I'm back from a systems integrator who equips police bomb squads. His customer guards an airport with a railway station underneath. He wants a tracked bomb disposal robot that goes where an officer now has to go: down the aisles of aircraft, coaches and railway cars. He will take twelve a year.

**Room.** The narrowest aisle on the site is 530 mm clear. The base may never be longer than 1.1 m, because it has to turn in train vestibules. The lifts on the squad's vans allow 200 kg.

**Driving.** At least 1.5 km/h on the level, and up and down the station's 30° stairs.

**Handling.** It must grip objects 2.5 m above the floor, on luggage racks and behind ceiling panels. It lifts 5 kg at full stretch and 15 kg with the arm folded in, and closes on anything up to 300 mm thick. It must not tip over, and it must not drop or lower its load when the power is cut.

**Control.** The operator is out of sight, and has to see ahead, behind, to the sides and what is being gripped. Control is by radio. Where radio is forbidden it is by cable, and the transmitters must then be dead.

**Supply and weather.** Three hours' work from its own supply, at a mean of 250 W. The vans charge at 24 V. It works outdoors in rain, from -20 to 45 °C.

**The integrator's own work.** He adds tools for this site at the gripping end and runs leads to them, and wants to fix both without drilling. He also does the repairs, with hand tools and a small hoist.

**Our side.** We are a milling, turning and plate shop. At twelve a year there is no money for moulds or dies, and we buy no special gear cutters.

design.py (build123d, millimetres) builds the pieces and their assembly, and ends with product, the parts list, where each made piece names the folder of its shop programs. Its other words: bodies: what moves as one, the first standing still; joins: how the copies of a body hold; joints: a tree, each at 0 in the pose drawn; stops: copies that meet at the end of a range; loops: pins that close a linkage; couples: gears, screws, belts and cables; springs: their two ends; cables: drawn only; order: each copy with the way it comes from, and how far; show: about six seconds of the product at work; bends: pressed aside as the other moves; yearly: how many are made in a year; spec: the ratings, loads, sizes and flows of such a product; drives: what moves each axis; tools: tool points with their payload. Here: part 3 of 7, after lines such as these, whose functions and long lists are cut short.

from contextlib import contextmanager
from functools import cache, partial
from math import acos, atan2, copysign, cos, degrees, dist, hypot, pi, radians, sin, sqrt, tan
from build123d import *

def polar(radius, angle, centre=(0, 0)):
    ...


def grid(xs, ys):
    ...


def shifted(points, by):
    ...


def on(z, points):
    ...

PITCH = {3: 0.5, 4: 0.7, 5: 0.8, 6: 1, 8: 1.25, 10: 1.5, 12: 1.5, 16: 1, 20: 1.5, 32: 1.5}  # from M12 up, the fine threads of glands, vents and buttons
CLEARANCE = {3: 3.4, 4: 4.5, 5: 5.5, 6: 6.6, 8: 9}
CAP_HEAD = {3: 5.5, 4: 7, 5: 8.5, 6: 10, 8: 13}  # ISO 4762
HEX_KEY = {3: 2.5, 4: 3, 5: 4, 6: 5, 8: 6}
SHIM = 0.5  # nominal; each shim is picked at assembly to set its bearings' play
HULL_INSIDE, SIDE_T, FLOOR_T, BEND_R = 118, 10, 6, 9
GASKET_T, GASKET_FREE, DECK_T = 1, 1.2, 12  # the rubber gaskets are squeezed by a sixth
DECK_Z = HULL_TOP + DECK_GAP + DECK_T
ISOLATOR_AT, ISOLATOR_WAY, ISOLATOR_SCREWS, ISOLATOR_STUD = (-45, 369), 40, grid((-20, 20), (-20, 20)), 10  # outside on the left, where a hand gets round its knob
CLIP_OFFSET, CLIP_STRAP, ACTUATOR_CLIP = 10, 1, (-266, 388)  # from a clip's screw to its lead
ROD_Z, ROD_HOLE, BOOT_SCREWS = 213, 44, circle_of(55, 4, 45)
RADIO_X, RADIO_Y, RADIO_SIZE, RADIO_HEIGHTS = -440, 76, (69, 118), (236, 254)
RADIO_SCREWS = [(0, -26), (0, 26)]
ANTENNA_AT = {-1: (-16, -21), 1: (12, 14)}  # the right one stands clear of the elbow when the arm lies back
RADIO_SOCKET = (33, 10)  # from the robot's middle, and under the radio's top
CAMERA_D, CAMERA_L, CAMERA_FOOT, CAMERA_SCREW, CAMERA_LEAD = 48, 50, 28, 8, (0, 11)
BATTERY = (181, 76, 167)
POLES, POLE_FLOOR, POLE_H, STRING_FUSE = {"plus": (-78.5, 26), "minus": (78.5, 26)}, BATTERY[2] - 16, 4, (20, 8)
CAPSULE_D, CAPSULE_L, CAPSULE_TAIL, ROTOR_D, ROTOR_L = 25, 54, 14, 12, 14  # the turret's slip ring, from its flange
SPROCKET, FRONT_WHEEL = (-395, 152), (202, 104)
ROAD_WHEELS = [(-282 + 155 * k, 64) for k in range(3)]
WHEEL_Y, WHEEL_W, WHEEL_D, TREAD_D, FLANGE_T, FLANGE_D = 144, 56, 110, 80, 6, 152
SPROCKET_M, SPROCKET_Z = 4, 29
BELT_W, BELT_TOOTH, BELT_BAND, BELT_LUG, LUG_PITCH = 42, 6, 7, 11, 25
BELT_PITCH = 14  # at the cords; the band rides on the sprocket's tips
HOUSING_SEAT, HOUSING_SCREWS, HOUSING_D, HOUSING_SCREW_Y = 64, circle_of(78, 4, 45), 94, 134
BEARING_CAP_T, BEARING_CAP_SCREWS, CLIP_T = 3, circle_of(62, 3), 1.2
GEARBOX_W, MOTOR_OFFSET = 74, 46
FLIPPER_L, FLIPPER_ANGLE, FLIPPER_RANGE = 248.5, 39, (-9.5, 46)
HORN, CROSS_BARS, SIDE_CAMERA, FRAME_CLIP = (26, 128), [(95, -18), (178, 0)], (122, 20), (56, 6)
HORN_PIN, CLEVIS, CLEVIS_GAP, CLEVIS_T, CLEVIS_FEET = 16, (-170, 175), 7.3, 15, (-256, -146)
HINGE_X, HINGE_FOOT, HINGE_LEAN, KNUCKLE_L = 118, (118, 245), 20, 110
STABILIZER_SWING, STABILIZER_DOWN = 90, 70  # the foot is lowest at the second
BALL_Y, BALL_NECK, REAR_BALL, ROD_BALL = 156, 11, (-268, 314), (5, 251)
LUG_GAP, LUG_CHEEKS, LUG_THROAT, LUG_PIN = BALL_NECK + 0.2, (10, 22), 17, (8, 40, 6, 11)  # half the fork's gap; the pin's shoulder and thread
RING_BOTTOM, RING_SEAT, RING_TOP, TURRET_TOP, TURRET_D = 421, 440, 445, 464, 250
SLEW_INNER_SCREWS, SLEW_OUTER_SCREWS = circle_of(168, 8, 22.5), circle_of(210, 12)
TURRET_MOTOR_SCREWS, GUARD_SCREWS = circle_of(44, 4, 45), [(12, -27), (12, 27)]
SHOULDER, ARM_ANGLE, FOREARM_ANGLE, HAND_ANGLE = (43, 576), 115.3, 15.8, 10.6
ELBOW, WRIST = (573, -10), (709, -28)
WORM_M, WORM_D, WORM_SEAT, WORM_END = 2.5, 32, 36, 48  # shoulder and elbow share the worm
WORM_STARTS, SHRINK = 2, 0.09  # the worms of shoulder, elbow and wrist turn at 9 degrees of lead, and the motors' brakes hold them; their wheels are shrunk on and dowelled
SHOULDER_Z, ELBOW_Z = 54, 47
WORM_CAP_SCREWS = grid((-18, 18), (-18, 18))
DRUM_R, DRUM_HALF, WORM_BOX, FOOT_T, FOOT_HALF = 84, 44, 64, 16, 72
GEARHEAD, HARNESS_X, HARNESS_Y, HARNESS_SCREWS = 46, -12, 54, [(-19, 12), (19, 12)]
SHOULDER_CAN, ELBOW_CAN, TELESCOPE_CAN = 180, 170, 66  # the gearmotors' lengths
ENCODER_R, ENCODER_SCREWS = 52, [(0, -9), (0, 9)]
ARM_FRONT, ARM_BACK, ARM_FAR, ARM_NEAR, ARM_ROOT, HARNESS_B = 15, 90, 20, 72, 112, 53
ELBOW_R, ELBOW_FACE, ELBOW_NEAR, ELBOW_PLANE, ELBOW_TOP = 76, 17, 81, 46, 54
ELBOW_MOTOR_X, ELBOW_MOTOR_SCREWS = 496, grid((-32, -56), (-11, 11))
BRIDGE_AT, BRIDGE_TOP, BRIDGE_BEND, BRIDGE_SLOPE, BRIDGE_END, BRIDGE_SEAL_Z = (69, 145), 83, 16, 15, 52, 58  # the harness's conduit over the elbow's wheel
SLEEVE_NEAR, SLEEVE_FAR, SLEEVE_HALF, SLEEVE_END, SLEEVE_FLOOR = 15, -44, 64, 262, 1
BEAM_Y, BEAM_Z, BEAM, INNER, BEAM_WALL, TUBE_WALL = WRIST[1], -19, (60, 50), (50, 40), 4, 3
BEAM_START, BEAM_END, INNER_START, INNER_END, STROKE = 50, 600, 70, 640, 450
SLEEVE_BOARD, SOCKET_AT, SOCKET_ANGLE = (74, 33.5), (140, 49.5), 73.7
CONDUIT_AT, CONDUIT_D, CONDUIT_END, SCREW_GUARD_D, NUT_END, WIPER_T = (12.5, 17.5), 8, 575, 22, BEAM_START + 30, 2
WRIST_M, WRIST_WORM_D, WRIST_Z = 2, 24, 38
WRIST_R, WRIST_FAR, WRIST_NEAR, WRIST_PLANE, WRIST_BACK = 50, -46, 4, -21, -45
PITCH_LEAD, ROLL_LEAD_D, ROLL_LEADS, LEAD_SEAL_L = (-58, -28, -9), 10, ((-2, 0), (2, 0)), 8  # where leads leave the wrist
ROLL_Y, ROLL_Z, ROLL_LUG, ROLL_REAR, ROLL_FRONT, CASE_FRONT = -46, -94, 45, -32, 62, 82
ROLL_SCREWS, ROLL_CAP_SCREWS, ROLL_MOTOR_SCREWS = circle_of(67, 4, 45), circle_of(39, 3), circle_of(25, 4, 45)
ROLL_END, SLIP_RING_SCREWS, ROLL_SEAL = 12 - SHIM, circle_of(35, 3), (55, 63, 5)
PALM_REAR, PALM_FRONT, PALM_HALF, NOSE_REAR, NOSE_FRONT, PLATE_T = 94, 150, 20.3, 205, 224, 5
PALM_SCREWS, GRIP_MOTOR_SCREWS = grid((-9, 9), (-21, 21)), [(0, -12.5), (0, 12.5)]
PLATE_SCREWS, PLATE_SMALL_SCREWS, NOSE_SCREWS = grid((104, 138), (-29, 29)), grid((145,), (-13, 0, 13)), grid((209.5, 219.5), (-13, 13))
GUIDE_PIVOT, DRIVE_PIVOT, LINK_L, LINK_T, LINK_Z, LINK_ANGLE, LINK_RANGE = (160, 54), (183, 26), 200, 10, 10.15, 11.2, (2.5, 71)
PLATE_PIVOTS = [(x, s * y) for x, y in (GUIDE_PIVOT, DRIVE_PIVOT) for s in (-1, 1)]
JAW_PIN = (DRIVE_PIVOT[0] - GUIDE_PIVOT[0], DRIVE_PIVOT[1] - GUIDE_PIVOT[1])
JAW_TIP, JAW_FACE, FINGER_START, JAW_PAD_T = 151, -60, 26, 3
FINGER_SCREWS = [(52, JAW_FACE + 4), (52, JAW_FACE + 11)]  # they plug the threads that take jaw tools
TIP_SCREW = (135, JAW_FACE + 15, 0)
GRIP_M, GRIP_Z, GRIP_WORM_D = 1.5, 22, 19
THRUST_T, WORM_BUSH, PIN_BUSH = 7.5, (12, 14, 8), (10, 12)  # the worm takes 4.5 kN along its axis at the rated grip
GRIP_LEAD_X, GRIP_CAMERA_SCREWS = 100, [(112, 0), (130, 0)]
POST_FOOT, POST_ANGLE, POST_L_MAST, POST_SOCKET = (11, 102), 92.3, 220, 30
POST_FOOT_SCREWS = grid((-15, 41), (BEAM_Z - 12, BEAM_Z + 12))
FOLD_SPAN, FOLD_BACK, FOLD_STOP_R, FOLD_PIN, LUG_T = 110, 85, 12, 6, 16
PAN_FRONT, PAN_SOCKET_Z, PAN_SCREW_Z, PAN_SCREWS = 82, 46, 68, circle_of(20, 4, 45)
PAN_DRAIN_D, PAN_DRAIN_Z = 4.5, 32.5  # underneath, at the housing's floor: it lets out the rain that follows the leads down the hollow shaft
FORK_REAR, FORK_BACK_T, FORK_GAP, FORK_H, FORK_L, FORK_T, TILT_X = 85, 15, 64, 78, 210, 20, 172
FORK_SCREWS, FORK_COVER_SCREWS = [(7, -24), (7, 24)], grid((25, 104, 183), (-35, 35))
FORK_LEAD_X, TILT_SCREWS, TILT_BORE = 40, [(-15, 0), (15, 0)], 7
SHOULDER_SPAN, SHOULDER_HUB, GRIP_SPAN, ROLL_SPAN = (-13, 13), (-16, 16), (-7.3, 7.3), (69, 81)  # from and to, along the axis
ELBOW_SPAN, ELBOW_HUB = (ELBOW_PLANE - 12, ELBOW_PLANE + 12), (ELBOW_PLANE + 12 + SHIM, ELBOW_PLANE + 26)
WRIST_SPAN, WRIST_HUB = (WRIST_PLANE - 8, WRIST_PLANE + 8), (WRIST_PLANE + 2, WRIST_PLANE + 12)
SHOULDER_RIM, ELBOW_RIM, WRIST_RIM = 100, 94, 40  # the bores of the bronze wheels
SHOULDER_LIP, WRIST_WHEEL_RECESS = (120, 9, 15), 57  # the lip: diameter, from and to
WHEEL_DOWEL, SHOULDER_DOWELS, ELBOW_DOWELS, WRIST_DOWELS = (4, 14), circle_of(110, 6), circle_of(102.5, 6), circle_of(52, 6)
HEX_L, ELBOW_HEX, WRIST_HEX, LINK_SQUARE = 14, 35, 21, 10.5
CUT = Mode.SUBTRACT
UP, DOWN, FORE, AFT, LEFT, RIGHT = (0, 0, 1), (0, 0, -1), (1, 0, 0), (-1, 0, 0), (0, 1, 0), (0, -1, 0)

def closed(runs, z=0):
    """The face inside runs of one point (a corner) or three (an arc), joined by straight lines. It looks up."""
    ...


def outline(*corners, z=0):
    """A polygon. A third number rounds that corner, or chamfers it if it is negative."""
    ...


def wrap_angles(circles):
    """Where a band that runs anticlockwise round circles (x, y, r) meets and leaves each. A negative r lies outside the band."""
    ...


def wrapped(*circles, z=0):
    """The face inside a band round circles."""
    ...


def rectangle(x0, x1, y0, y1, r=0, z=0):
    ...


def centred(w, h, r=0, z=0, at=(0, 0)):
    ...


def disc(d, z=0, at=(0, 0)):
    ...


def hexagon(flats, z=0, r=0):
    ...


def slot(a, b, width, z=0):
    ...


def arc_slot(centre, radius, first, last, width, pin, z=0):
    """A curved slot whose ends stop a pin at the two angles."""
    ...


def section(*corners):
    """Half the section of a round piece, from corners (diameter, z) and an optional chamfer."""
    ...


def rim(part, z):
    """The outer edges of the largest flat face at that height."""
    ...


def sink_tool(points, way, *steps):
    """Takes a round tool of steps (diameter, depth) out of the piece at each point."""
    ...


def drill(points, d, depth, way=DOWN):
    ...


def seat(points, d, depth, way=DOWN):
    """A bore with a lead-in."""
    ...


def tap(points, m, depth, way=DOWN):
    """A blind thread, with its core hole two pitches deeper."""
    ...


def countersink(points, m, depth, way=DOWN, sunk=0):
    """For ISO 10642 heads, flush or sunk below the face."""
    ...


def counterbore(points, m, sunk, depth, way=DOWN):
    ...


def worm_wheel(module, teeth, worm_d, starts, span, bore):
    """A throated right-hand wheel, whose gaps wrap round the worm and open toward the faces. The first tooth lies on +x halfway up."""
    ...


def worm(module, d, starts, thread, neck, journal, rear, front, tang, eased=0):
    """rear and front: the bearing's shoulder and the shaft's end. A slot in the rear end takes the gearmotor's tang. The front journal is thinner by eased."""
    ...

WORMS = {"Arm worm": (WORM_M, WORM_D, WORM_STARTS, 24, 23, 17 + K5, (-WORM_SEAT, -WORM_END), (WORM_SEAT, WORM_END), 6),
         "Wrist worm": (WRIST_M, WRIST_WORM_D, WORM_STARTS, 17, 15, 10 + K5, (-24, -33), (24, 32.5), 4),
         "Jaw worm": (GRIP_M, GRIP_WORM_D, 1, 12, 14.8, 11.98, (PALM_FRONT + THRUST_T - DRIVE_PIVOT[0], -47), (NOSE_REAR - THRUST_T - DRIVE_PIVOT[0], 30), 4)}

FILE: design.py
@cache
def make_nose_block():
    """z along the roll axis."""
    with BuildPart() as p:
        extrude(centred(2 * PALM_HALF, 36, 2, NOSE_REAR), NOSE_FRONT - NOSE_REAR)
        seat([(0, 0, NOSE_REAR)], WORM_BUSH[1], WORM_BUSH[2] + 3, UP)
        for s in (-1, 1):
            tap([(s * PALM_HALF, y, x) for x, y in NOSE_SCREWS], 4, 9, (-s, 0, 0))
    return p.part


@cache
def make_gripper_plate():
    half = [(PALM_REAR, 36, 2), (118, 36, 4), (126, 58, 8), (GUIDE_PIVOT[0] + 6, 72, 14), (184, 48, 10), (204, 40, 12), (NOSE_FRONT, 22, 6)]
    with BuildPart() as p:
        extrude(outline(*half, *[(x, -y, r) for x, y, r in half[::-1]]), PLATE_T)
        drill(on(PLATE_T, PLATE_PIVOTS), PIN_BUSH[1], PLATE_T)
        countersink(on(PLATE_T, PLATE_SCREWS), 4, PLATE_T)
        countersink(on(PLATE_T, PLATE_SMALL_SCREWS), 3, PLATE_T)
        drill(on(PLATE_T, NOSE_SCREWS), CLEARANCE[4], PLATE_T)
        drill(on(PLATE_T, GRIP_CAMERA_SCREWS), 3, PLATE_T)
        drill([(GRIP_LEAD_X, 0, PLATE_T)], 5.5, PLATE_T)
    return p.part


@cache
def make_jaw_worm():
    return worm(*WORMS["Jaw worm"])


@cache
def make_jaw_spindle():
    square, end = PALM_HALF - 0.1, PALM_HALF + PLATE_T
    with BuildPart() as p:
        extrude(centred(LINK_SQUARE - 0.05, LINK_SQUARE - 0.05, z=-square), 2 * square)
        revolve(section((0, -end), (9.98, -end, 0.5), (9.98, end, 0.5), (0, end)), Axis.Z)
    return p.part


@cache
def make_jaw_hood():
    """Half of the grease case round the jaws' worm and wheels."""
    (x, y), half, end = DRIVE_PIVOT, LINK_Z - 0.25, NOSE_REAR - 0.2
    wheel = GRIP_M * (GRIP_Z + 3) + 1.2
    with BuildPart() as p:
        extrude(wrapped((PALM_FRONT, 0, 0), (end, 0, 0), (x, y, end - x), (PALM_FRONT, 16, 0), z=-half), 2 * half)
        extrude(Plane.YZ * (disc(31, PALM_FRONT) & rectangle(0, 20, -20, 20, z=PALM_FRONT)), end - PALM_FRONT)
        barrel(27, PALM_FRONT, end, mode=CUT)
        extrude(slot((x, 0), (x, y), wheel, GRIP_SPAN[0] - 0.25), 2 * GRIP_SPAN[1] + 0.5, mode=CUT)
        drill([(x, y, half)], 15.4, 2 * half)
    return p.part


def link(hub):
    with BuildSketch() as s:
        add([rectangle(0, LINK_L, -7.5, 7.5), disc(hub), disc(19, at=(LINK_L, 0))])
        fillet([v for v in s.vertices() if abs(abs(v.Y) - 7.5) < 0.01], 10)
    return s.face()


@cache
def make_drive_link():
    with BuildPart() as p:
        extrude(link(24), LINK_T)
        extrude(centred(LINK_SQUARE, LINK_SQUARE), LINK_T, mode=CUT)
        drill([(LINK_L, 0, LINK_T)], 9.97, LINK_T)
    return p.part


@cache
def make_guide_link():
    with BuildPart() as p:
        extrude(link(19), LINK_T)
        drill(on(LINK_T, [(0, 0), (LINK_L, 0)]), 9.97, LINK_T)
    return p.part


@cache
def make_jaw():
    with BuildPart() as p:
        extrude(outline((-18, 18, 10), (113, JAW_FACE + 15, 20), (125, JAW_FACE + 15), (125, JAW_FACE), (20, JAW_FACE, 2), (18, -42, 6.5), (10, -30, 12), z=-10), 20)
        extrude(outline((FINGER_START, JAW_FACE), (JAW_TIP, JAW_FACE), (JAW_TIP, JAW_FACE + 15, 2), (FINGER_START, JAW_FACE + 15), z=-16), 32)
        drill(on(10, [(0, 0), JAW_PIN]), PIN_BUSH[1], 20)
        for s in (-1, 1):
            tap(on(s * 16, FINGER_SCREWS), 3, 7, (0, 0, -s))
        tap([TIP_SCREW], 4, 8, RIGHT)
    return p.part


@cache
def make_jaw_pad():
    with BuildPart() as p:
        extrude(rectangle(FINGER_START, JAW_TIP, -16, 16, 2), JAW_PAD_T)
    return p.part


# ================================================================ camera post and head
def lug(foot, z=0):
    """A round-ended lug about the origin, blended into the face at y = foot."""
    half, blend = 17, 3.2
    root = lambda s: [polar(blend, 90 + s * a, (s * (half + blend), foot - blend)) for a in (0, 45, 90)]
    return closed([[polar(half, a) for a in (180, 270, 360)], root(1)[::-1], [(half + blend, foot + 1)], [(-half - blend, foot + 1)], root(-1)], z)


@cache
def make_post_foot():
    x, y = POST_FOOT
    with BuildPart() as p:
        extrude(rectangle(x - 33, x + 37, SLEEVE_HALF, SLEEVE_HALF + 12, 1, BEAM_Z - 20), 40)
        extrude(Pos(x, y) * Rot(0, 0, 180) * lug(y - SLEEVE_HALF - 12, BEAM_Z - LUG_T), LUG_T)
        drill([(x, y, BEAM_Z)], 8.2, LUG_T)
        drill(on(BEAM_Z, [polar(FOLD_STOP_R, POST_ANGLE + FOLD_BACK - FOLD_SPAN / 2, POST_FOOT)]), FOLD_PIN - 0.03, LUG_T)
        drill([(u, SLEEVE_HALF + 12, z) for u, z in POST_FOOT_SCREWS], CLEARANCE[5], 12, RIGHT)
    return p.part


def round_end(radius, x):
    """What a cutter takes from the end of a bar along z to round it about the x axis."""
    return Plane.YZ * closed([[(-30, 0)], [(-30, -30)], [(30, -30)], [(30, 0)], [polar(radius, a) for a in (0, -90, -180)]], x)


@cache
def make_post_knuckle():
    """z along the post, x along the hinge; the +x half laps on the lug."""
    with BuildPart() as p:
        revolve(section((0, -18.5), (36, -18.5), (36, 82, 1), (26.1, 82, 0.5), (26.1, POST_SOCKET), (0, POST_SOCKET)), Axis.Z)
        extrude(Plane.YZ * rectangle(-20, 20, -20, 20, z=-20), 20 + GASKET_T, mode=CUT)
        extrude(round_end(18.2, -1), 20, mode=CUT)
        extrude(Plane.YZ * arc_slot((0, 0), FOLD_STOP_R, 90 - FOLD_SPAN / 2, 90 + FOLD_SPAN / 2, FOLD_PIN + 1.2, FOLD_PIN), 6.5, mode=CUT)  # ends the fold
        drill([(0, 0, 0)], 8, 19, FORE)
    return p.part


@cache
def make_friction_washer():
    with BuildPart() as p:
        extrude(disc(34), GASKET_FREE)
        drill([(0, 0, 0)], 8.5, GASKET_FREE, UP)
        drill([(FOLD_STOP_R, 0, 0)], FOLD_PIN, GASKET_FREE, UP)
    return p.part


@cache
def make_post_tube():
    with BuildPart() as p:
        extrude(disc(26, POST_SOCKET), POST_L_MAST - 2 * POST_SOCKET)
        drill([(0, 0, POST_SOCKET)], 22, POST_L_MAST, UP)
    return p.part


HEAD_STOP_ANGLE = POST_ANGLE + 180 - FOLD_SPAN / 2


@cache
def make_pan_housing():
    """z along the pan axis, x along the hinge, toward the robot's left."""
    pin = polar(FOLD_STOP_R, HEAD_STOP_ANGLE)
    with BuildPart() as p:
        revolve(section((0, 22), (52, 22), (52, PAN_FRONT, 1), (44.1, PAN_FRONT, 0.5), (44.1, 56), (40, 56), (40, 30), (0, 30)), Axis.Z)
        extrude(Plane.YZ * lug(22), LUG_T)
        drill([(0, 0, 0)], 8.2, LUG_T, FORE)
        drill([(0, pin[1], pin[0])], FOLD_PIN - 0.03, LUG_T, FORE)
        drill([(0, -26, PAN_SOCKET_Z)], 12, 8, LEFT)
        drill([(0, -26, PAN_DRAIN_Z)], PAN_DRAIN_D, 8, LEFT)
        for s in (-1, 1):
            drill([(0, s * 26, PAN_SCREW_Z)], CLEARANCE[4], 5, (0, -s, 0))
    return p.part


@cache
def make_fork_back():
    """z along the pan axis."""
    with BuildPart() as p:
        extrude(centred(FORK_GAP, FORK_H), FORK_BACK_T)
        drill([(0, 0, FORK_BACK_T)], 9, FORK_BACK_T)
        drill(on(FORK_BACK_T, PAN_SCREWS), CLEARANCE[3], FORK_BACK_T)
        for s in (-1, 1):
            tap([(s * FORK_GAP / 2, y, x) for x, y in FORK_SCREWS], 4, 11, (-s, 0, 0))
    return p.part


def fork_outline(start):
    return outline((start, -FORK_H / 2, 1), (FORK_L, -FORK_H / 2, 26), (FORK_L, FORK_H / 2, 26), (start, FORK_H / 2, 1))


@cache
def make_fork_arm():
    with BuildPart() as p:
        extrude(fork_outline(0), FORK_T)
        extrude(outline((20, -31, 6.5), (FORK_L - 8, -31, 18), (FORK_L - 8, 31, 18), (20, 31, 6.5), z=3), FORK_T, mode=CUT)
        drill([(TILT_X, 0, 3)], 16.5, 3)
        drill([(FORK_LEAD_X, 0, 3)], 9, 3)
        countersink(on(0, shifted(TILT_SCREWS, (TILT_X, 0))), 3, 3, UP)
        countersink(on(FORK_T, FORK_SCREWS), 4, FORK_T)
        tap(on(FORK_T, FORK_COVER_SCREWS), 3, 7)
    return p.part


@cache
def make_fork_cover():
    with BuildPart() as p:
        extrude(fork_outline(13), 2)
        drill(on(2, FORK_COVER_SCREWS), CLEARANCE[3], 2)
    return p.part


@cache
def make_tilt_pivot():
    """Hollow: the camera's lead passes along the tilt axis, where it only twists."""
    with BuildPart() as p:
        revolve(section((TILT_BORE, -13), (15.95, -13, 0.6), (15.95, 3), (38, 3), (38, 9, 0.5), (TILT_BORE, 9, 1)), Axis.Z)
        drill(on(9, TILT_SCREWS), 3, 6)
    return p.part


# ================================================================ standard parts
SCREW_STANDARD = {"Cap": "ISO4762", "Button": "ISO7380", "Countersunk": "ISO10642"}


@cache
def screw(kind, m, length):
    head = {"Cap": [(m, 0), (CAP_HEAD[m], 0), (CAP_HEAD[m], m, 0.1 * m), (0, m)],
            "Button": [(m, 0), (1.75 * m, 0), (1.75 * m, 0.1 * m), (1.4 * m, 0.38 * m), (0.8 * m, 0.55 * m), (0, 0.55 * m)],
            "Countersunk": [(m, -0.62 * m), (2.24 * m, 0), (0, 0)]}[kind]
    with BuildPart() as p:
        revolve(section((0, -length), (m, -length, 0.1 * m), *head), Axis.Z)
        extrude(hexagon(HEX_KEY[m] if kind == "Cap" else 0.625 * m, head[-1][1]), -0.4 * m, mode=CUT)
    return p.part


@cache
def ring(bore, outer, length):
    with BuildPart() as p:
        extrude(disc(outer), length)
        drill([(0, 0, 0)], bore, length, UP)
    return p.part


def plain_bush(bore, outer, length):
    """As pressed in."""
    return ring(bore + 0.03, outer + 0.05, length)


@cache
def grommet(hole, wall, flange):
    """Its flange lies on z = 0."""
    with BuildPart() as p:
        revolve(section((hole - 1.6, -wall), (hole + 0.3, -wall), (hole + 0.3, 0), (flange, 0), (flange, 0.8), (hole - 1.6, 0.8)), Axis.Z)
    return p.part


@cache
def nut(m, flats, height, collar=0):
    with BuildPart() as p:
        extrude(hexagon(flats), height)
        if collar:
            revolve(section((0, height), (flats - 0.8, height), (0.8 * flats, height + collar), (0, height + collar)), Axis.Z)
        drill([(0, 0, 0)], m, height + collar, UP)
    return p.part


@cache
def dowel(d, length):
    with BuildPart() as p:
        revolve(section((0, 0), (d, 0, 0.1 * d), (d, length, 0.1 * d), (0, length)), Axis.Z)
    return p.part


@cache
def key(width, height, length):
    with BuildPart() as p:
        extrude(Plane.YZ * slot((0, width / 2), (0, length - width / 2), width), height)
    return p.part


BEARINGS = {"6004": ("sealed ball bearing 6004-2RS", 20, 42, 12, 27), "6005": ("sealed ball bearing 6005-2RS", 25, 47, 12, 32),  # name, bore, outside, width, between the rings
            "3205": ("double-row ball bearing 3205-2RS", 25, 52, 20.6, 35), "3200": ("double-row ball bearing 3200-2RS", 10, 30, 14, 18),
            "7203": ("angular contact ball bearing 7203", 17, 40, 12, 26), "7200": ("angular contact ball bearing 7200", 10, 30, 9, 18),
            "6809": ("thin-section ball bearing 6809-2RS", 45, 58, 7, 50.5),
            "32010": ("tapered roller bearing 32010", 50, 80, 20, 63), "32008": ("tapered roller bearing 32008", 40, 68, 19, 52)}


@cache
def bearing_ring(code, inner):
    """A tapered bearing has its cone's wide face at z = 0."""
    name, bore, outer, width, split = BEARINGS[code]
    if "tapered" not in name:
        return ring(bore, split, width) if inner else ring(split + 0.1, outer, width)
    with BuildPart() as p:
        if inner:
            revolve(section((bore, 0), (split, 0), (split + 8, 4.5), (split, width), (bore, width)), Axis.Z)
        else:
            revolve(section((split + 8.1, 4.5), (outer, 4.5), (outer, width), (split + 0.1, width)), Axis.Z)
    return p.part


WORM_WHEELS = {"Shoulder wheel": (WORM_M, SHOULDER_Z, WORM_D, WORM_STARTS, SHOULDER_SPAN, disc(SHOULDER_RIM)), "Elbow wheel": (WORM_M, ELBOW_Z, WORM_D, WORM_STARTS, ELBOW_SPAN, disc(ELBOW_RIM)),
               "Wrist wheel": (WRIST_M, WRIST_Z, WRIST_WORM_D, WORM_STARTS, WRIST_SPAN, disc(WRIST_RIM)), "Jaw wheel": (GRIP_M, GRIP_Z, GRIP_WORM_D, 1, GRIP_SPAN, centred(LINK_SQUARE, LINK_SQUARE))}


@cache
def bronze_wheel(name):
    """The dowels are tight in the steel. The wheel's holes take up the scatter of both patterns, and retaining compound fills them, so that all six dowels bear."""
    hole, depth = WHEEL_DOWEL[0] + 0.3, WHEEL_DOWEL[1] - 5
    with BuildPart() as p:
        add(worm_wheel(*WORM_WHEELS[name]))
        if name == "Shoulder wheel":
            drill([(0, 0, SHOULDER_SPAN[1])], SHOULDER_LIP[0] + 1, SHOULDER_SPAN[1] - SHOULDER_LIP[1])
            drill(on(SHOULDER_LIP[1], SHOULDER_DOWELS), hole, depth)
        elif name == "Elbow wheel":
            drill(on(ELBOW_SPAN[1], ELBOW_DOWELS), hole, depth)
        elif name == "Wrist wheel":
            drill([(0, 0, WRIST_SPAN[0])], WRIST_WHEEL_RECESS, WRIST_HUB[0] - WRIST_SPAN[0], UP)
            drill(on(WRIST_SPAN[1], WRIST_DOWELS), hole, WRIST_SPAN[1] - WRIST_HUB[0])
    return p.part


def threads(points, m, depth, way=DOWN, male=False):
    return [{"male": male, "d": m, "pitch": PITCH[m], "from": list(p), "to": [a + depth * w for a, w in zip(p, way)]} for p in points]


@cache
def gland():
    with BuildPart() as p:
        revolve(section((6.6, -8), (12, -8), (12, 5.5), (16.7, 5.5), (16.7, 17), (12, 22), (6.6, 22)), Axis.Z)
        extrude(hexagon(15) - disc(6.6), 3.5)
    return p.part


@cache
def motor_gland():
    with BuildPart() as p:
        revolve(section((11.2, -8), (20, -8), (20, 7), (25, 7), (25, 20), (18, 26), (11.2, 26)), Axis.Z)
        extrude(hexagon(24) - disc(11.2), 5)
    return p.part


@cache
def vent():
    """Air turns under its hood; a mesh keeps out grit."""
    with BuildPart() as p:
        revolve(section((28, -13), (32, -13), (32, 0), (38, 0), (38, 20, 3), (0, 20), (0, 17), (28, 17)), Axis.Z)
        extrude(rectangle(-14, 14, -20, 0, z=3), 14, mode=CUT)
    return p.part


@cache
def hex_spacer(length):
    with BuildPart() as p:
        extrude(hexagon(8), length)
        extrude(disc(5), -10)
        drill([(0, 0, length)], 5, 12)
    return p.part


@cache
def breather():
    with BuildPart() as p:
        revolve(section((5, -6), (12, -6), (12, 0), (15, 0), (15, 9, 1.5), (0, 9), (0, 6), (5, 6)), Axis.Z)
        extrude(hexagon(16) - disc(5), 4)
    return p.part


@cache
def lead_seal(hole, leads, flange=1, lead_d=3, length=LEAD_SEAL_L):
    """A rubber plug, squeezed by a tenth in its hole and so on to its leads; its flange, if it has one, lies on z = 0."""
    with BuildPart() as p:
        revolve(section((0, -length), (hole - 0.5, -length), (1.1 * hole, 1.5 - length), (1.1 * hole, 0), (0, 0)), Axis.Z)
        if flange:
            extrude(disc(hole + 3), flange)
        drill(on(flange, leads), lead_d, length + flange)
    return p.part


@cache
def lead_clip(d):
    """A P-clip about its screw; the lead runs along x."""
    loop = Plane.YZ * Pos(CLIP_OFFSET, d / 2 + CLIP_STRAP)
    with BuildPart() as p:
        extrude(rectangle(-5, 5, -5, CLIP_OFFSET, 1), 2 * CLIP_STRAP)
        extrude(loop * disc(d + 2 * CLIP_STRAP, -4), 8)
        extrude(loop * disc(d, -5), 10, mode=CUT)
        drill([(0, 0, 0)], CLEARANCE[4], 2 * CLIP_STRAP, UP)
    return p.part


@cache
def shoulder_screw():
    d, shoulder, m, thread = LUG_PIN
    with BuildPart() as p:
        revolve(section((0, -shoulder - thread), (m, -shoulder - thread, 0.6), (m, -shoulder), (d, -shoulder, 0.3), (d, 0), (13, 0), (13, 5.5, 0.6), (0, 5.5)), Axis.Z)
        extrude(hexagon(4, 5.5), -3.3, mode=CUT)
    return p.part


@cache
def circlip():
    with BuildPart() as p:
        extrude(disc(29, at=(-0.6, 0)), CLIP_T)
        extrude(rectangle(10, 16.3, -5.5, 5.5, 2), CLIP_T)
        extrude(slot((0, 0), (20, 0), 2), CLIP_T, mode=CUT)
        drill([(0, 0, CLIP_T)], 23.9, CLIP_T)
        drill(on(CLIP_T, grid((14,), (-3.2, 3.2))), 2, CLIP_T)
    return p.part


@cache
def blanking_plug():
    with BuildPart() as p:
        revolve(section((0, -6), (12, -6), (12, 0), (15, 0), (15, 3, 1), (0, 3)), Axis.Z)
        extrude(hexagon(6, 3), -3, mode=CUT)
    return p.part


@cache
def cover_plug():
    with BuildPart() as p:
        revolve(section((29, -5), (34.6, -5, 0.5), (34.6, 0), (0, 0), (0, -1.2), (29, -1.2)), Axis.Z)
    return p.part


@cache
def panel_socket():
    with BuildPart() as p:
        revolve(section((6.6, -5), (12, -5), (12, 0), (19, 0), (19, 4), (16, 4), (16, 7), (20, 7), (20, 19, 1), (12, 19), (12, 10), (6.6, 10)), Axis.Z)
    return p.part


@cache
def cable_plug():
    with BuildPart() as p:
        revolve(section((6.6, 11), (12, 11), (12, 19), (17, 19), (21, 24), (21, 33), (12, 42), (9, 56), (6.6, 56)), Axis.Z)
    return p.part


# ================================================================ bought drives: z along the output shaft, the mounting face at z = 0
def shaft_room(d, nose):
    sink_tool([(0, 0, nose)], DOWN, (d + 0.1, 0), (d + 0.1, nose + 2.9), (d + 6.1, nose + 2.9), (d + 6.1, nose + 9.1))


def shaft_collar(d, length):
    revolve(section((0, -9), (d + 6, -9), (d + 6, -3), (d, -3), (d, length), (0, length)), Axis.Z)


@cache
def tang_shaft(d, length, tang):
    with BuildPart() as p:
        shaft_collar(d, length - 0.2)
        extrude(disc(d, length - 0.2) & centred(d, tang, z=length - 0.2), 1.5 * tang - 0.3)
    return p.part


@cache
def keyed_shaft(d, shoulder, length, width, height, tapped):
    with BuildPart() as p:
        shaft_collar(d + 4, shoulder)
        extrude(disc(d, shoulder), length - shoulder)
        extrude(rectangle(0, height, -width / 2, width / 2, z=shoulder + 1), length - shoulder - 2)
        if tapped:
            drill([(0, 0, length)], tapped, 12)
    return p.part


def motor_can(d, length, tail_d, tail):
    revolve(section((0, 0), (d, 0), (d, tail - length), (tail_d, tail - length), (tail_d, -length, 1.5), (0, -length)), Axis.Z)


def spigot(d, length, bore, relief):
    """Bears on the outer ring of a bearing."""
    extrude(disc(d - 0.05), length)
    drill([(0, 0, length)], bore, relief)


@cache
def track_gearbox():
    """Side view, about the output shaft."""
    half = GEARBOX_W / 2
    with BuildPart() as p:
        extrude(rectangle(-50, 74, -50, 53, 14, -half), GEARBOX_W)
        for y in range(-36, 37, 12):
            extrude(rectangle(70, 88, y - 2, y + 2, z=4 - half), GEARBOX_W - 8)
        extrude(Plane.ZX * disc(66, 50, (0, MOTOR_OFFSET)), 31)
        extrude(Plane.ZX * centred(88, 88, -12, 81, (0, MOTOR_OFFSET)), 7)
        sink_tool([(0, 0, half)], DOWN, (40.1, 0), (40.1, half - 10.1), (76.2, half - 10.1), (76.2, half + 10.1), (40.1, half + 10.1), (40.1, GEARBOX_W))
        drill(on(half, HOUSING_SCREWS), 6, 15)
        drill(on(-half, HOUSING_SCREWS), 6, 15, UP)
    return p.part


@cache
def track_output():
    half = GEARBOX_W / 2 - 0.5
    with BuildPart() as p:
        revolve(section((25.04, -half), (40, -half), (40, -10), (76, -10), (76, 10), (40, 10), (40, half), (25.04, half)), Axis.Z)
        extrude(rectangle(0, 15.8, -4, 4, z=-half), 2 * half, mode=CUT)
    return p.part


@cache
def track_motor():
    with BuildPart() as p:
        extrude(centred(88, 88, -5), 24)
        extrude(centred(84, 84, -14, 24), 100)
        for quarter in (0, 90, 180, 270):
            for y in (-26, 26):
                extrude(Rot(0, 0, quarter) * rectangle(40, 44, y - 2, y + 2, z=24), 100)  # ribs beside the corners
        extrude(centred(94, 92, -15, 124), 80)
        for quarter in (45, 135, 225, 315):
            extrude(Rot(0, 0, quarter) * rectangle(52, 60, -4, 4, z=124), 80, mode=CUT)  # flutes for its tie bolts
        extrude(centred(86, 84, -14, 204), 4)
        drill(on(208, grid((-28, 28), (-27, 27))), 7, 3)
    return p.part


@cache
def turret_gearmotor():
    with BuildPart() as p:
        motor_can(54, 132, 46, 72)
        extrude(disc(28), 6)
        shaft_room(16, 6)
        drill(on(0, TURRET_MOTOR_SCREWS), 4, 10)
    return p.part


@cache
def shoulder_gearmotor():
    """x up: the motor hangs down through the turret."""
    with BuildPart() as p:
        extrude(centred(GEARHEAD, GEARHEAD, 3), -GEARHEAD)
        extrude(Plane.YZ * disc(44, -SHOULDER_CAN, (0, -GEARHEAD / 2)), SHOULDER_CAN - GEARHEAD / 2)
        extrude(disc(26, -GEARHEAD), -6)
        spigot(40, WORM_BOX - WORM_END, 33, 3)
        shaft_room(16, WORM_BOX - WORM_END)
        drill(on(0, WORM_CAP_SCREWS), CLEARANCE[4], GEARHEAD)
    return p.part


ELBOW_MOTOR_TAPS = [(-v, ELBOW_PLANE + 4 - ARM_NEAR, u) for u, v in ELBOW_MOTOR_SCREWS]


@cache
def elbow_gearmotor():
    with BuildPart() as p:
        motor_can(42, ELBOW_CAN, 30, 38)
        extrude(centred(42, 2 * (ARM_NEAR - 4 - ELBOW_PLANE), 2), -62)
        shaft_room(16, 0)
        drill(ELBOW_MOTOR_TAPS, 4, 8, LEFT)
    return p.part


@cache
def telescope_gearmotor():
    with BuildPart() as p:
        motor_can(36, TELESCOPE_CAN, 32, 14)
        extrude(slot((0, -23), (0, 23), 9.6), -5)
        spigot(30, 13, 23, 13)
        shaft_room(8, 0)
        drill(on(0, [(0, -23), (0, 23)]), CLEARANCE[4], 5)
    return p.part


@cache
def lead_screw():
    end = NUT_END + STROKE
    with BuildPart() as p:
        revolve(section((0, 26), (10, 26), (10, 47), (14, 47), (14, BEAM_START), (16, BEAM_START), (16, end), (19, end), (19, end + 6), (0, end + 6)), Axis.Z)
        extrude(centred(12, 3.1, z=26), 4.5, mode=CUT)
    return p.part


@cache
def lead_nut():
    with BuildPart() as p:
        extrude(disc(24, BEAM_START), NUT_END - BEAM_START)
        extrude(slot((0, -18), (0, 18), 10.6, BEAM_START + 5), 5)
        drill([(0, 0, BEAM_START)], 16.1, 30, UP)
        drill(on(BEAM_START + 10, [(0, -18), (0, 18)]), CLEARANCE[4], 5)
    return p.part


@cache
def wrist_gearmotor():
    with BuildPart() as p:
        motor_can(29, 152, 26, 47)
        extrude(wrapped((0.01, 0, 15), (0, 19.5, 4.8), (-0.01, 0, 15), (0, -19.5, 4.8)), -5)
        spigot(30, -33 - WRIST_BACK - SHIM, 24, 2)
        shaft_room(9, -33 - WRIST_BACK - SHIM)
        drill(on(0, [(0, -19.5), (0, 19.5)]), CLEARANCE[4], 5)
    return p.part


@cache
def roll_gearmotor():
    with BuildPart() as p:
        motor_can(46, 172, 42, 42)
        shaft_room(12, 0)
        drill(on(0, ROLL_MOTOR_SCREWS), 3, 8)
    return p.part


@cache
def grip_gearmotor():
    with BuildPart() as p:
        motor_can(32, 100, 26, 74)
        shaft_room(8, 0)
        drill(on(0, GRIP_MOTOR_SCREWS), 3, 7)
    return p.part


@cache
def slip_ring_stator():
    """Its potted back closes the roll housing against the weather."""
    with BuildPart() as p:
        revolve(section((0, ROLL_REAR - 7.5), (44, ROLL_REAR - 7.5), (44, ROLL_REAR - 5), (21.9, ROLL_REAR - 5), (21.9, 5), (9.1, 5), (9.1, -10.1), (0, -10.1)), Axis.Z)
        drill(on(ROLL_REAR - 5, SLIP_RING_SCREWS), CLEARANCE[3], 2.5)
    return p.part


@cache
def turret_slip_ring():
    """Its flange lies under z = 0, and its fixed leads leave the tail sideways."""
    with BuildPart() as p:
        revolve(section((0, -CAPSULE_TAIL), (CAPSULE_D, -CAPSULE_TAIL), (CAPSULE_D, -3), (44, -3), (44, 0), (CAPSULE_D, 0), (CAPSULE_D, CAPSULE_L, 0.5), (0, CAPSULE_L)), Axis.Z)
        drill([(0, 0, CAPSULE_L)], ROTOR_D + 0.1, ROTOR_L + 0.1)
        drill(on(0, SLIP_RING_SCREWS), CLEARANCE[3], 3)
    return p.part


@cache
def pan_servo():
    with BuildPart() as p:
        revolve(section((8, 56), (44, 56), (44, PAN_FRONT), (30.1, PAN_FRONT), (30.1, 73.9), (8, 73.9)), Axis.Z)
        for s in (-1, 1):
            drill([(0, s * 22, PAN_SCREW_Z)], 4, 8, (0, -s, 0))
    return p.part


@cache
def pan_output():
    with BuildPart() as p:
        revolve(section((8, 74), (30, 74), (30, FORK_REAR), (8, FORK_REAR)), Axis.Z)
        drill(on(FORK_REAR, PAN_SCREWS), 3, 7)
    return p.part


@cache
def tilt_servo():
    with BuildPart() as p:
        extrude(rectangle(-48, 21, -17, 17, 5, 3), 16)
        drill([(0, 0, 3)], 16.1, 8.1, UP)
        drill(on(3, TILT_SCREWS), 3, 7, UP)
    return p.part


@cache
def tilt_output():
    with BuildPart() as p:
        extrude(disc(16, -2), 13)
        extrude(disc(16, -13) & centred(16, 12, z=-13), 11)
    return p.part


@cache
def encoder_head():
    with BuildPart() as p:
        extrude(centred(14, 28, 2, at=(ENCODER_R, 0)), 6)
        countersink(on(6, shifted(ENCODER_SCREWS, (ENCODER_R, 0))), 3, 6)
    return p.part


# ================================================================ linear actuators: x from the rear eye along the rod
def horn_at(angle):
    return polar(hypot(*HORN), angle + degrees(atan2(HORN[1], HORN[0])), FRONT_WHEEL)

def stabilizer_reach(swing):
    """The actuator's length at that swing of the stabilizer."""
    foot, axis = Vector(HINGE_X, *HINGE_FOOT), (0, *polar(1, 90 - HINGE_LEAN))
    ball = foot + (Vector(ROD_BALL[0], BALL_Y, ROD_BALL[1]) - foot).rotate(Axis((0, 0, 0), axis), -swing)
    return (ball - Vector(REAR_BALL[0], BALL_Y, REAR_BALL[1])).length


FLIPPER_REACH = dist(CLEVIS, horn_at(FLIPPER_ANGLE))
FLIPPER_STROKE = [dist(CLEVIS, horn_at(a)) - FLIPPER_REACH for a in FLIPPER_RANGE[::-1]]
STABILIZER_REACH = stabilizer_reach(0)
STABILIZER_STROKE = [0, stabilizer_reach(STABILIZER_SWING) - STABILIZER_REACH]
FEET_DOWN = round(stabilizer_reach(STABILIZER_DOWN) - STABILIZER_REACH, 1)
PISTON_X, ACTUATOR_SOCKET = 50, (22, 42, 0)


def barrel(d, x0, x1, y=0, mode=Mode.ADD):
    extrude(Plane.YZ * disc(d, x0, (y, 0)), x1 - x0, mode=mode)


def piston_room(stroke, end):
    barrel(26, PISTON_X + stroke[0], PISTON_X + 10 + stroke[1], mode=CUT)
    barrel(20.1, PISTON_X, end, mode=CUT)


def ball_eye(x, toward):
    extrude(wrapped((x, 0, 15), (x + toward, 0, 7), z=-5), 10)
    with Locations((x, 0)):
        Sphere(10.05, mode=CUT)


@cache
def flipper_actuator():
    with BuildPart() as p:
        extrude(wrapped((0, 0, 13), (24, 0, 13), z=-7), 14)
        extrude(rectangle(24, 66, -66, 22, 8, -22), 44)
        barrel(40, 60, 252)
        barrel(43, 60, 190, -43)
        piston_room(FLIPPER_STROKE, 252)
        drill([(0, 0, 7)], 12, 14)
    return p.part


@cache
def flipper_rod():
    with BuildPart() as p:
        barrel(25.9, PISTON_X, PISTON_X + 10)
        barrel(20, PISTON_X, FLIPPER_REACH - 20)
        extrude(wrapped((FLIPPER_REACH, 0, 13), (FLIPPER_REACH - 22, 0, 7), z=-7), 14)
        drill([(FLIPPER_REACH, 0, 7)], HORN_PIN, 14)
    return p.part


@cache
def rod_boot():
    """Its fold follows the rod's swing; z = 0 on the inside of the hull's front."""
    with BuildPart() as p:
        revolve(section((64, 0), (41, 0), (38, -10.5), (31, -10.5), (28, 0), (19.6, 0), (19.6, -2), (25.5, -2), (28.5, -12), (40.5, -12), (43.5, -2.4), (64, -2.4)), Axis.Z)
        drill(on(0, BOOT_SCREWS), CLEARANCE[3], 2.4)
    return p.part


@cache
def rod_boot_ring():
    with BuildPart() as p:
        extrude(disc(64, -6) - disc(46, -6), 4)
        drill(on(-2, BOOT_SCREWS), 3, 4)
    return p.part


@cache
def stabilizer_actuator():
    with BuildPart() as p:
        ball_eye(0, 18)
        extrude(rectangle(22, 32, -17, 60, 3, -21), 42)
        extrude(outline((136, -18, 2), (216, -18, 5), (216, 24, 3), (222, 64, 5), (136, 64, 2), z=-23), 46)
        extrude(rectangle(30, 138, -15, 58, z=-18), 36)
        barrel(40, 210, 250, 44)
        barrel(30, 210, 234)
        for s in (-1, 1):
            extrude(disc(11, 0, (239, 48)), s * 22)  # caps of the hand drive
        piston_room(STABILIZER_STROKE, 234)
        drill([ACTUATOR_SOCKET], 12, 7, FORE)
    return p.part


@cache
def actuator_shell():
    with BuildPart() as p:
        extrude(Plane.YZ * rectangle(-19, 66, -25, 25, 3, 32), 104)
        extrude(Plane.YZ * rectangle(-15, 58, -18, 18, 0, 32), 104, mode=CUT)
    return p.part


@cache
def stabilizer_rod():
    with BuildPart() as p:
        barrel(25.9, PISTON_X, PISTON_X + 10)
        barrel(20, PISTON_X, STABILIZER_REACH - 22)
        ball_eye(STABILIZER_REACH, -22)
    return p.part


@cache
def rod_end_ball():
    with BuildPart() as p:
        Sphere(10)
        Cylinder(6, 2 * BALL_NECK)
        drill([(0, 0, BALL_NECK)], 8.2, 2 * BALL_NECK)
    return p.part


@cache
def hinge_pin():
    top = KNUCKLE_L + 15.2
    with BuildPart() as p:
        revolve(section((0, -14), (8, -14, 0.8), (8, -0.2), (10, -0.2, 0.5), (10, top), (15, top), (15, top + 9, 2), (0, top + 9)), Axis.Z)
        with Locations(Location((0, 0, top + 17), (90, 0, 0))):
            Torus(11, 1.4)
    return p.part


# ================================================================ belts (side view)
SPROCKET_R = SPROCKET_Z * BELT_PITCH / 2 / pi  # the paths follow the cords
CORD = SPROCKET_R - SPROCKET_M * (SPROCKET_Z + 2) / 2  # how deep they lie in the band
WHEEL_R = TREAD_D / 2 + BELT_TOOTH + CORD
MAIN_PATH = [(*SPROCKET, SPROCKET_R), (*ROAD_WHEELS[0], WHEEL_R), (*ROAD_WHEELS[2], WHEEL_R), (*FRONT_WHEEL, SPROCKET_R)]
FLIPPER_PATH = [(0, 0, SPROCKET_R), (FLIPPER_L, 0, WHEEL_R)]


def belt_runs(path):
    """For each wheel, how far along the belt meets it, the wheel, and the angles of its wrap; and the whole length."""
    wraps, runs, length = wrap_angles(path), [], 0
    for circle, (meet, leave), after, (next_meet, _) in zip(path, wraps, path[1:] + path[:1], wraps[1:] + wraps[:1]):
        runs.append((length, circle, meet, leave))
        length += radians(leave - meet) * circle[2] + dist(polar(circle[2], leave, circle), polar(after[2], next_meet, after))
    return runs, length


def belt_teeth(path, turn):
    """How far along each tooth lies, with the first sprocket standing at turn."""
    runs, length = belt_runs(path)
    count, first = round(length / BELT_PITCH), radians((turn + 180 / SPROCKET_Z - runs[0][2]) % (360 / SPROCKET_Z)) * SPROCKET_R
    return [first + length * k / count for k in range(count)]


def front_turn():
    """How the main belt turns the front sprockets."""
    start, _, meet, _ = belt_runs(MAIN_PATH)[0][-1]
    return (meet + degrees((min(s for s in belt_teeth(MAIN_PATH, 0) if s > start) - start) / SPROCKET_R) - 180 / SPROCKET_Z) % (360 / SPROCKET_Z)


FRONT_TURN = front_turn()


def belt(path, turn):
    runs, length = belt_runs(path)

    def place(s):
        start, circle, meet, leave = [run for run in runs if run[0] <= s % length][-1]
        angle = min(meet + degrees((s % length - start) / circle[2]), leave)
        return Pos(*polar(s % length - start - radians(angle - meet) * circle[2], angle + 90, polar(circle[2], angle, circle))) * Rot(0, 0, angle)

    lugs, back, tip = round(length / LUG_PITCH), BELT_BAND - CORD, -CORD - BELT_TOOTH
    tooth = outline((tip, -1.6), (1 - CORD, -5.4), (1 - CORD, 5.4), (tip, 1.6))
    lug = outline((back - 3, -10.5), (back + BELT_LUG, -9, 5), (back + BELT_LUG, 9, 5), (back - 3, 10.5))
    with BuildPart() as p:
        with BuildSketch():
            add(wrapped(*[(x, y, r + back) for x, y, r in path]))
            add(wrapped(*[(x, y, r - CORD + 0.1) for x, y, r in path]), mode=CUT)
            add([place(s) * tooth for s in belt_teeth(path, turn)] + [place(length * k / lugs) * lug for k in range(lugs)])
        extrude(amount=BELT_W)
    return p.part


@cache
def main_belt():
    return belt(MAIN_PATH, 0)


@cache
def flipper_belt():
    return belt(FLIPPER_PATH, FRONT_TURN - FLIPPER_ANGLE)


# ================================================================ cameras, radios, switches and supply
CAMERA_BACK_TAPS = on(0, [(-CAMERA_SCREW, 0), (CAMERA_SCREW, 0)])
CAMERA_FOOT_TAPS = [(0, -CAMERA_FOOT, CAMERA_L / 2 + s * CAMERA_SCREW) for s in (-1, 1)]


@cache
def camera():
    """Looks along z, its foot toward -y."""
    with BuildPart() as p:
        revolve(section((0, 0), (CAMERA_D - 3, 0, 2), (CAMERA_D - 3, 36), (CAMERA_D, 36), (CAMERA_D, CAMERA_L, 1.5), (38, CAMERA_L), (38, CAMERA_L - 5), (16, CAMERA_L - 5), (16, CAMERA_L - 9), (0, CAMERA_L - 9)), Axis.Z)
        extrude(rectangle(-7, 7, -CAMERA_FOOT, -18, z=10), 29)
        drill(CAMERA_BACK_TAPS, 4, 10, UP)
        drill(CAMERA_FOOT_TAPS, 4, 10, LEFT)
    return p.part


@cache
def window(d):
    with BuildPart() as p:
        extrude(disc(d), 3)
    return p.part


@cache
def gripper_camera():
    with BuildPart() as p:
        extrude(rectangle(106, 136, -5, 36, 2), -4)
        extrude(Plane.YZ * disc(24, 108, (30, -13)), 44)
        extrude(Plane.YZ * disc(16, 149, (30, -13)), 3, mode=CUT)
        drill(on(0, GRIP_CAMERA_SCREWS), CLEARANCE[3], 4)
    return p.part


@cache
def main_camera():
    """About the tilt axis; it looks along x."""
    with BuildPart() as p:
        extrude(rectangle(-99, 44, -50, 38, 7, -30), 60)
        chamfer(rim(p, 30) + rim(p, -30), 3)
        extrude(Plane.YZ * disc(46, 38, (-6, 0)), 6, mode=CUT)
        extrude(disc(16, 18.8) & centred(16, 12, z=18.8), 12, mode=CUT)
        drill([(0, 0, -30)], 16, 11.5, UP)
    return p.part


@cache
def camera_lamp():
    with BuildPart() as p:
        revolve(section((0, 0), (33, 0, 2), (33, 52), (37, 52), (37, 64, 1), (30, 64), (30, 59), (0, 59)), Axis.Z)
        extrude(rectangle(-6, 6, -19, -12, z=14), 30)
    return p.part


def antenna_point(side, height):
    return *ANTENNA_AT[side], height


def radio_socket(side, height):
    return RADIO_SIZE[0] / 2, side * (RADIO_SOCKET[0] - RADIO_Y), height - RADIO_SOCKET[1]


@cache
def radio(side, height):
    with BuildPart() as p:
        extrude(centred(*RADIO_SIZE, 7), height)
        chamfer(rim(p, height) + rim(p, 0), 3)
        extrude(Plane.YZ * (centred(RADIO_SIZE[1] + 2, height + 2, z=4, at=(0, height / 2)) - centred(RADIO_SIZE[1] - 2, height - 2, -3, 4, (0, height / 2))), 1.5, mode=CUT)  # seam of the lid
        drill(on(0, RADIO_SCREWS), 6, 11, UP)
        drill([antenna_point(side, height)], 8, 10)
        drill([radio_socket(side, height)], 12, 7, AFT)
    return p.part


@cache
def antenna():
    with BuildPart() as p:
        revolve(section((0, -8), (8, -8), (8, 0), (17, 0), (17, 12), (12, 16), (12, 42), (9, 46), (11, 100), (5, 160), (4.5, 214, 1), (0, 214)), Axis.Z)
    return p.part


@cache
def stop_button():
    with BuildPart() as p:
        revolve(section((0, -26), (15, -26), (15, -8), (16, -8), (16, 0), (27, 0), (27, 7, 1), (14, 7), (14, 14), (0, 14)), Axis.Z)
    return p.part


@cache
def stop_knob():
    with BuildPart() as p:
        revolve(section((0, 14), (31, 14), (31, 20), (25, 25), (0, 26)), Axis.Z)
    return p.part


@cache
def key_switch():
    with BuildPart() as p:
        revolve(section((0, -24), (11, -24), (11, -9), (12, -9), (12, 0), (17, 0), (17, 4, 1), (0, 4)), Axis.Z)
        extrude(Plane.XZ * outline((-3, 4), (3, 4), (3, 10), (9, 14, 3), (9, 27, 6), (-9, 27, 6), (-9, 14, 3), (-3, 10), z=-1), 2)
        with Locations((-6, 0, 23)):
            Torus(9, 0.9)  # key ring
    return p.part


@cache
def pilot_lamp():
    with BuildPart() as p:
        revolve(section((0, -12), (8, -12), (8, 0), (10, 0), (10, 2), (6, 5), (0, 5.5)), Axis.Z)
    return p.part


@cache
def battery():
    """Its M5 posts stand in two notches of the +y side; the plus post is the thicker."""
    length, width, height = BATTERY
    with BuildPart() as p:
        extrude(centred(length, width, 3), height)
        chamfer(rim(p, 0), 1)
        for (x, y), d in zip(POLES.values(), (14, 12)):
            extrude(centred(26, 24, z=POLE_FLOOR, at=(x, y + 1)), height - POLE_FLOOR, mode=CUT)
            extrude(disc(d, POLE_FLOOR, (x, y)), POLE_H)
        drill(on(POLE_FLOOR + POLE_H, POLES.values()), 5, 12)
    return p.part


@cache
def string_fuse():
    side, height = STRING_FUSE
    with BuildPart() as p:
        extrude(centred(side, side, 2), height)
        drill([(0, 0, 0)], CLEARANCE[5], height, UP)
    return p.part


@cache
def module(length, width, height, holes):
    """A boxed unit on a base plate with screw holes, and a terminal strip on top."""
    reach = max(x for x, _ in holes)
    with BuildPart() as p:
        extrude(centred(2 * reach + 10, width, 2), 3)
        extrude(centred(length, width, 2, 3), height - 3)
        extrude(centred(length - 8, 9, z=height, at=(0, width / 2 - 7)), 7)
        drill(on(3, holes), CLEARANCE[4], 3)
    return p.part


@cache
def isolator():
    """Its back lies on z = 0, with two studs behind it."""
    with BuildPart() as p:
        extrude(centred(52, 52, 6), 6)
        revolve(section((0, 6), (44, 6), (42, 24, 2), (30, 24), (30, 30), (0, 30)), Axis.Z)
        extrude(centred(42, 12, 4, 30), 16)  # the knob's grip
        for s in (-1, 1):
            extrude(disc(8, 0, (s * ISOLATOR_STUD, 0)), -SIDE_T)
        drill(on(6, ISOLATOR_SCREWS), CLEARANCE[5], 6)
    return p.part


@cache
def clamp_lever():
    """Its M8 stud points to -z and its handle along x."""
    with BuildPart() as p:
        revolve(section((0, -30), (8, -30, 0.8), (8, 0), (15, 0), (18, 8), (18, 24, 2), (0, 24)), Axis.Z)
        extrude(wrapped((0, 0, 6), (68, 0, 4), z=16), 7)
    return p.part


@cache
def slewing_ring(inner):
    """Crossed roller bearing, 150 x 225 x 26, with its bolt circles."""
    race = lambda gap: [(186 + gap, DECK_Z + 8), (196 + gap, DECK_Z + 13), (186 + gap, DECK_Z + 18)]
    with BuildPart() as p:
        if inner:
            revolve(section((150, DECK_Z), (186, DECK_Z), *race(0), (186, RING_SEAT - 1.5), (150, RING_SEAT - 1.5)), Axis.Z)
            counterbore(on(RING_SEAT - 1.5, SLEW_INNER_SCREWS), 6, RING_SEAT - 1.5 - DECK_Z - 18, 26)
        else:
            revolve(section((186.1, DECK_Z + 1.5), *race(0.1), (186.1, RING_SEAT), (225, RING_SEAT), (225, DECK_Z + 1.5)), Axis.Z)
            drill(on(RING_SEAT, SLEW_OUTER_SCREWS), 6, 16)
    return p.part


# ================================================================ where each copy goes, in the order of assembly
PLACES, BODIES, JOINS, ORDER, PIECES = {}, {"hull": []}, [], [], {}
OPEN_GROUPS = [ORDER]
SIDE_VIEW = Rot(90, 0, 0)  # x forward, y up, z toward the robot's right
ALONG = Rot(0, 90, 0)  # turns z on to a link's x
OVER = Rot(180, 0, 0)
DARK_SCREWS = [("Countersunk", 4, 10), ("Countersunk", 4, 16)]
STRONG_SCREWS = [("Cap", 4, 55), ("Cap", 4, 12), ("Cap", 3, 20)]  # class 10.9: these sizes hold the gearmotors against their worms' torque and thrust
SIDES, WALLS = {-1: "right", 1: "left"}, {-1: "Hull side", 1: "Left hull side"}
RADIOS = [("Control radio", "Control antenna"), ("Video transmitter", "Video antenna")]


def spot(frame, point=(0, 0, 0)):
    return [round(v, 3) for v in (frame * Pos(*point)).position]


def heading(frame, way=UP):
    return [round(v, 6) + 0 for v in (frame * Pos(*way)).position - frame.position]


def facing(point, way, x=None):
    return (Plane(origin=point, x_dir=x, z_dir=way) if x else Plane(origin=point, z_dir=way)).location


def copy_of(piece, body, place):
    PLACES.setdefault(piece, []).append(place)
    name = f"{piece}-{len(PLACES[piece])}"
    BODIES.setdefault(body, []).append(name)
    return name


def step(names, frame, way, travel, **more):
    """way is where the copies come from, in the frame's axes; a list of moves leads out of their place."""
    route = {"path": [heading(frame, move) for move in way]} if isinstance(way, list) else {"from": heading(frame, way), "travel": travel}
    OPEN_GROUPS[-1].append({"put": names, **route, **more})


def put(piece, body, *places, way=UP, travel=40, press=None, glue=None, weld=None, **more):
    names = [copy_of(piece, body, place) for place in places]
    step(names, places[0], way, travel, **more)
    for how, others in (("press", press), ("glue", glue), ("weld", weld)):
        JOINS.extend([name, other, how] for name in names for other in ([others] if isinstance(others, str) else others or []))
    return names[0]


def put_unit(*parts, way=UP, travel=40):
    """The parts (piece, body, place) of one bought unit go in together."""
    names = [copy_of(*part) for part in parts]
    step(names, parts[0][2], way, travel)
    return names


@contextmanager
def group(name, frame, way, travel=0, **more):
    """What is put inside is built on the bench and then goes in as one."""
    OPEN_GROUPS.append([])
    yield
    steps = OPEN_GROUPS.pop()
    OPEN_GROUPS[-1].append({"group": name, "steps": steps})
    step(["@" + name], frame, way, travel, **more)


def screws(kind, m, length, body, frame, points, way=DOWN, path=UP, lock="thread lock"):
    """The tracks shake everything, so each thread in metal gets medium thread lock; one in acetal grips by itself."""
    piece = f"{kind} screw M{m}x{length}" + (f", {lock}" if lock else "")
    PIECES[piece] = {"bought": f"{SCREW_STANDARD[kind]} M{m}x{length}", "finish": "black zinc steel" if (kind == "Cap" and m > 5) or (kind, m, length) in DARK_SCREWS else "stainless steel"}
    if (kind, m, length) in STRONG_SCREWS:
        PIECES[piece] = {"bought": PIECES[piece]["bought"] + " 10.9", "finish": "zinc steel"}
    return put(piece, body, *[frame * facing(p, [-w for w in way]) for p in points], way=path, travel=length + 2)


def washered(piece, m, length, body, place, kind="Button"):
    put(piece, body, place, travel=10)
    screws(kind, m, length, body, place, [(0, 0, WASHERS[piece][2])])


def bearing(code, place, inner_body, outer_body, way=UP, travel=40, shaft=None, housing=None):
    inner, outer = put_unit((f"Bearing {code} inner ring", inner_body, place), (f"Bearing {code} outer ring", outer_body, place), way=way, travel=travel)
    JOINS.extend([ring, seat, "press"] for ring, seat in ((inner, shaft), (outer, housing)) if seat)
    return inner, outer


def plug_in(body, place):
    put("Panel socket", body, place, travel=10)
    put("Cable plug", body, place, travel=12)


def pressed(first, second):
    JOINS.append([first, second, "press"])


def last(piece):
    return f"{piece}-{len(PLACES[piece])}"


WASHERS = {"Ball washer": (8.4, 16, 1.6), "Axle washer": (8.4, 24, 2), "Shaft washer": (8.4, 30, 2), "Pin washer": (6.4, 18, 1.6), "Pinion washer": (5.3, 20, 1.5)}
JOINTS, COUPLES, LOOPS, STOPS, SPRINGS, BENDS, DRIVES = [], [], [], [], [], [], []


def joint(name, on_body, moves, frame, span=None, kind="hinge", way=UP, **more):
    JOINTS.append({"name": name, "type": kind, "on": on_body, "moves": moves, "at": spot(frame), "axis": heading(frame, way), **({"range": [round(v, 2) for v in span]} if span else {}), **more})


def stops(name, span, low, high=None):
    STOPS.extend({"joint": name, "at": round(at, 2), "between": list(pair)} for at, pair in zip(span, (low, high or low)))


def drive(name, by, rated, peak, speed, brake=True):
    """rated is no more than the motor's watts x the efficiency of all its gearing / the speed; peak is set by the driver's current."""
    DRIVES.append({"joint": name, "by": list(by), "rated": rated, "peak": peak, "speed": speed, "brake": brake})


def outward(side, at, y=0):
    """z points out of that side of the robot."""
    return Pos(at[0], side * y, at[1]) * Rot(-90 * side, 0, 0)


def plate(side, y, t):
    """A plate in side view that lies from y to y + t on that side; the same piece serves both."""
    return Pos(0, -y if side < 0 else y + t, 0) * SIDE_VIEW


def across(side, x):
    """x outward and y up, for the pieces of the stabilizer's hinge."""
    return facing((x, 0, 0), (side, 0, 0), (0, side, 0))


def slope(a, b):
    return degrees(atan2(b[1] - a[1], b[0] - a[0]))


def mesh_turn(teeth, turn, toward, mate_teeth):
    """How a gear must stand that lies in the direction toward from one standing at turn."""
    return toward + 180 + 180 / mate_teeth - (turn - toward) * teeth / mate_teeth


def worm_frames(frame, centre, toward, distance, ratio, turn):
    """The worm's seat, with x toward its wheel, and the worm as it must stand in it."""
    seat = frame * facing((*polar(distance, toward, centre), centre[2]), FORE, (*polar(-1, toward), 0))
    return seat, seat * Rot(0, 0, sin(radians(toward)) * (turn - toward) * ratio)


FLIPPER = Pos(FRONT_WHEEL[0], 0, FRONT_WHEEL[1]) * SIDE_VIEW * Rot(0, 0, FLIPPER_ANGLE)
FLIPPER_LINE = Pos(CLEVIS[0], 0, CLEVIS[1]) * SIDE_VIEW * Rot(0, 0, slope(CLEVIS, horn_at(FLIPPER_ANGLE)))
DRUM = Pos(SHOULDER[0], 0, SHOULDER[1]) * SIDE_VIEW
ARM = DRUM * Rot(0, 0, ARM_ANGLE)
FOREARM = ARM * Pos(*ELBOW) * Rot(0, 0, FOREARM_ANGLE - ARM_ANGLE)
BRIDGE = ARM * Pos(*ELBOW) * Rot(0, 0, BRIDGE_AT[1])
TELESCOPE = FOREARM * Pos(0, BEAM_Y, BEAM_Z) * ALONG
WRIST_FRAME = FOREARM * Pos(*WRIST)
HAND = WRIST_FRAME * Rot(0, 0, HAND_ANGLE - FOREARM_ANGLE)
GRIPPER = HAND * Pos(0, ROLL_Y, ROLL_Z)
ROLL = GRIPPER * ALONG
HEAD = FOREARM * Pos(*polar(POST_L_MAST, POST_ANGLE, POST_FOOT), BEAM_Z)
PAN = HEAD * ALONG
TILT = HEAD * Pos(FORK_REAR + TILT_X, 0) * Rot(0, 0, -FOREARM_ANGLE)
HEAD_SOCKET = FOREARM * facing((*SOCKET_AT, BEAM_Z), (*polar(1, SOCKET_ANGLE), 0))
WORLD = Location()
BEDDED = "Hull floor-1"
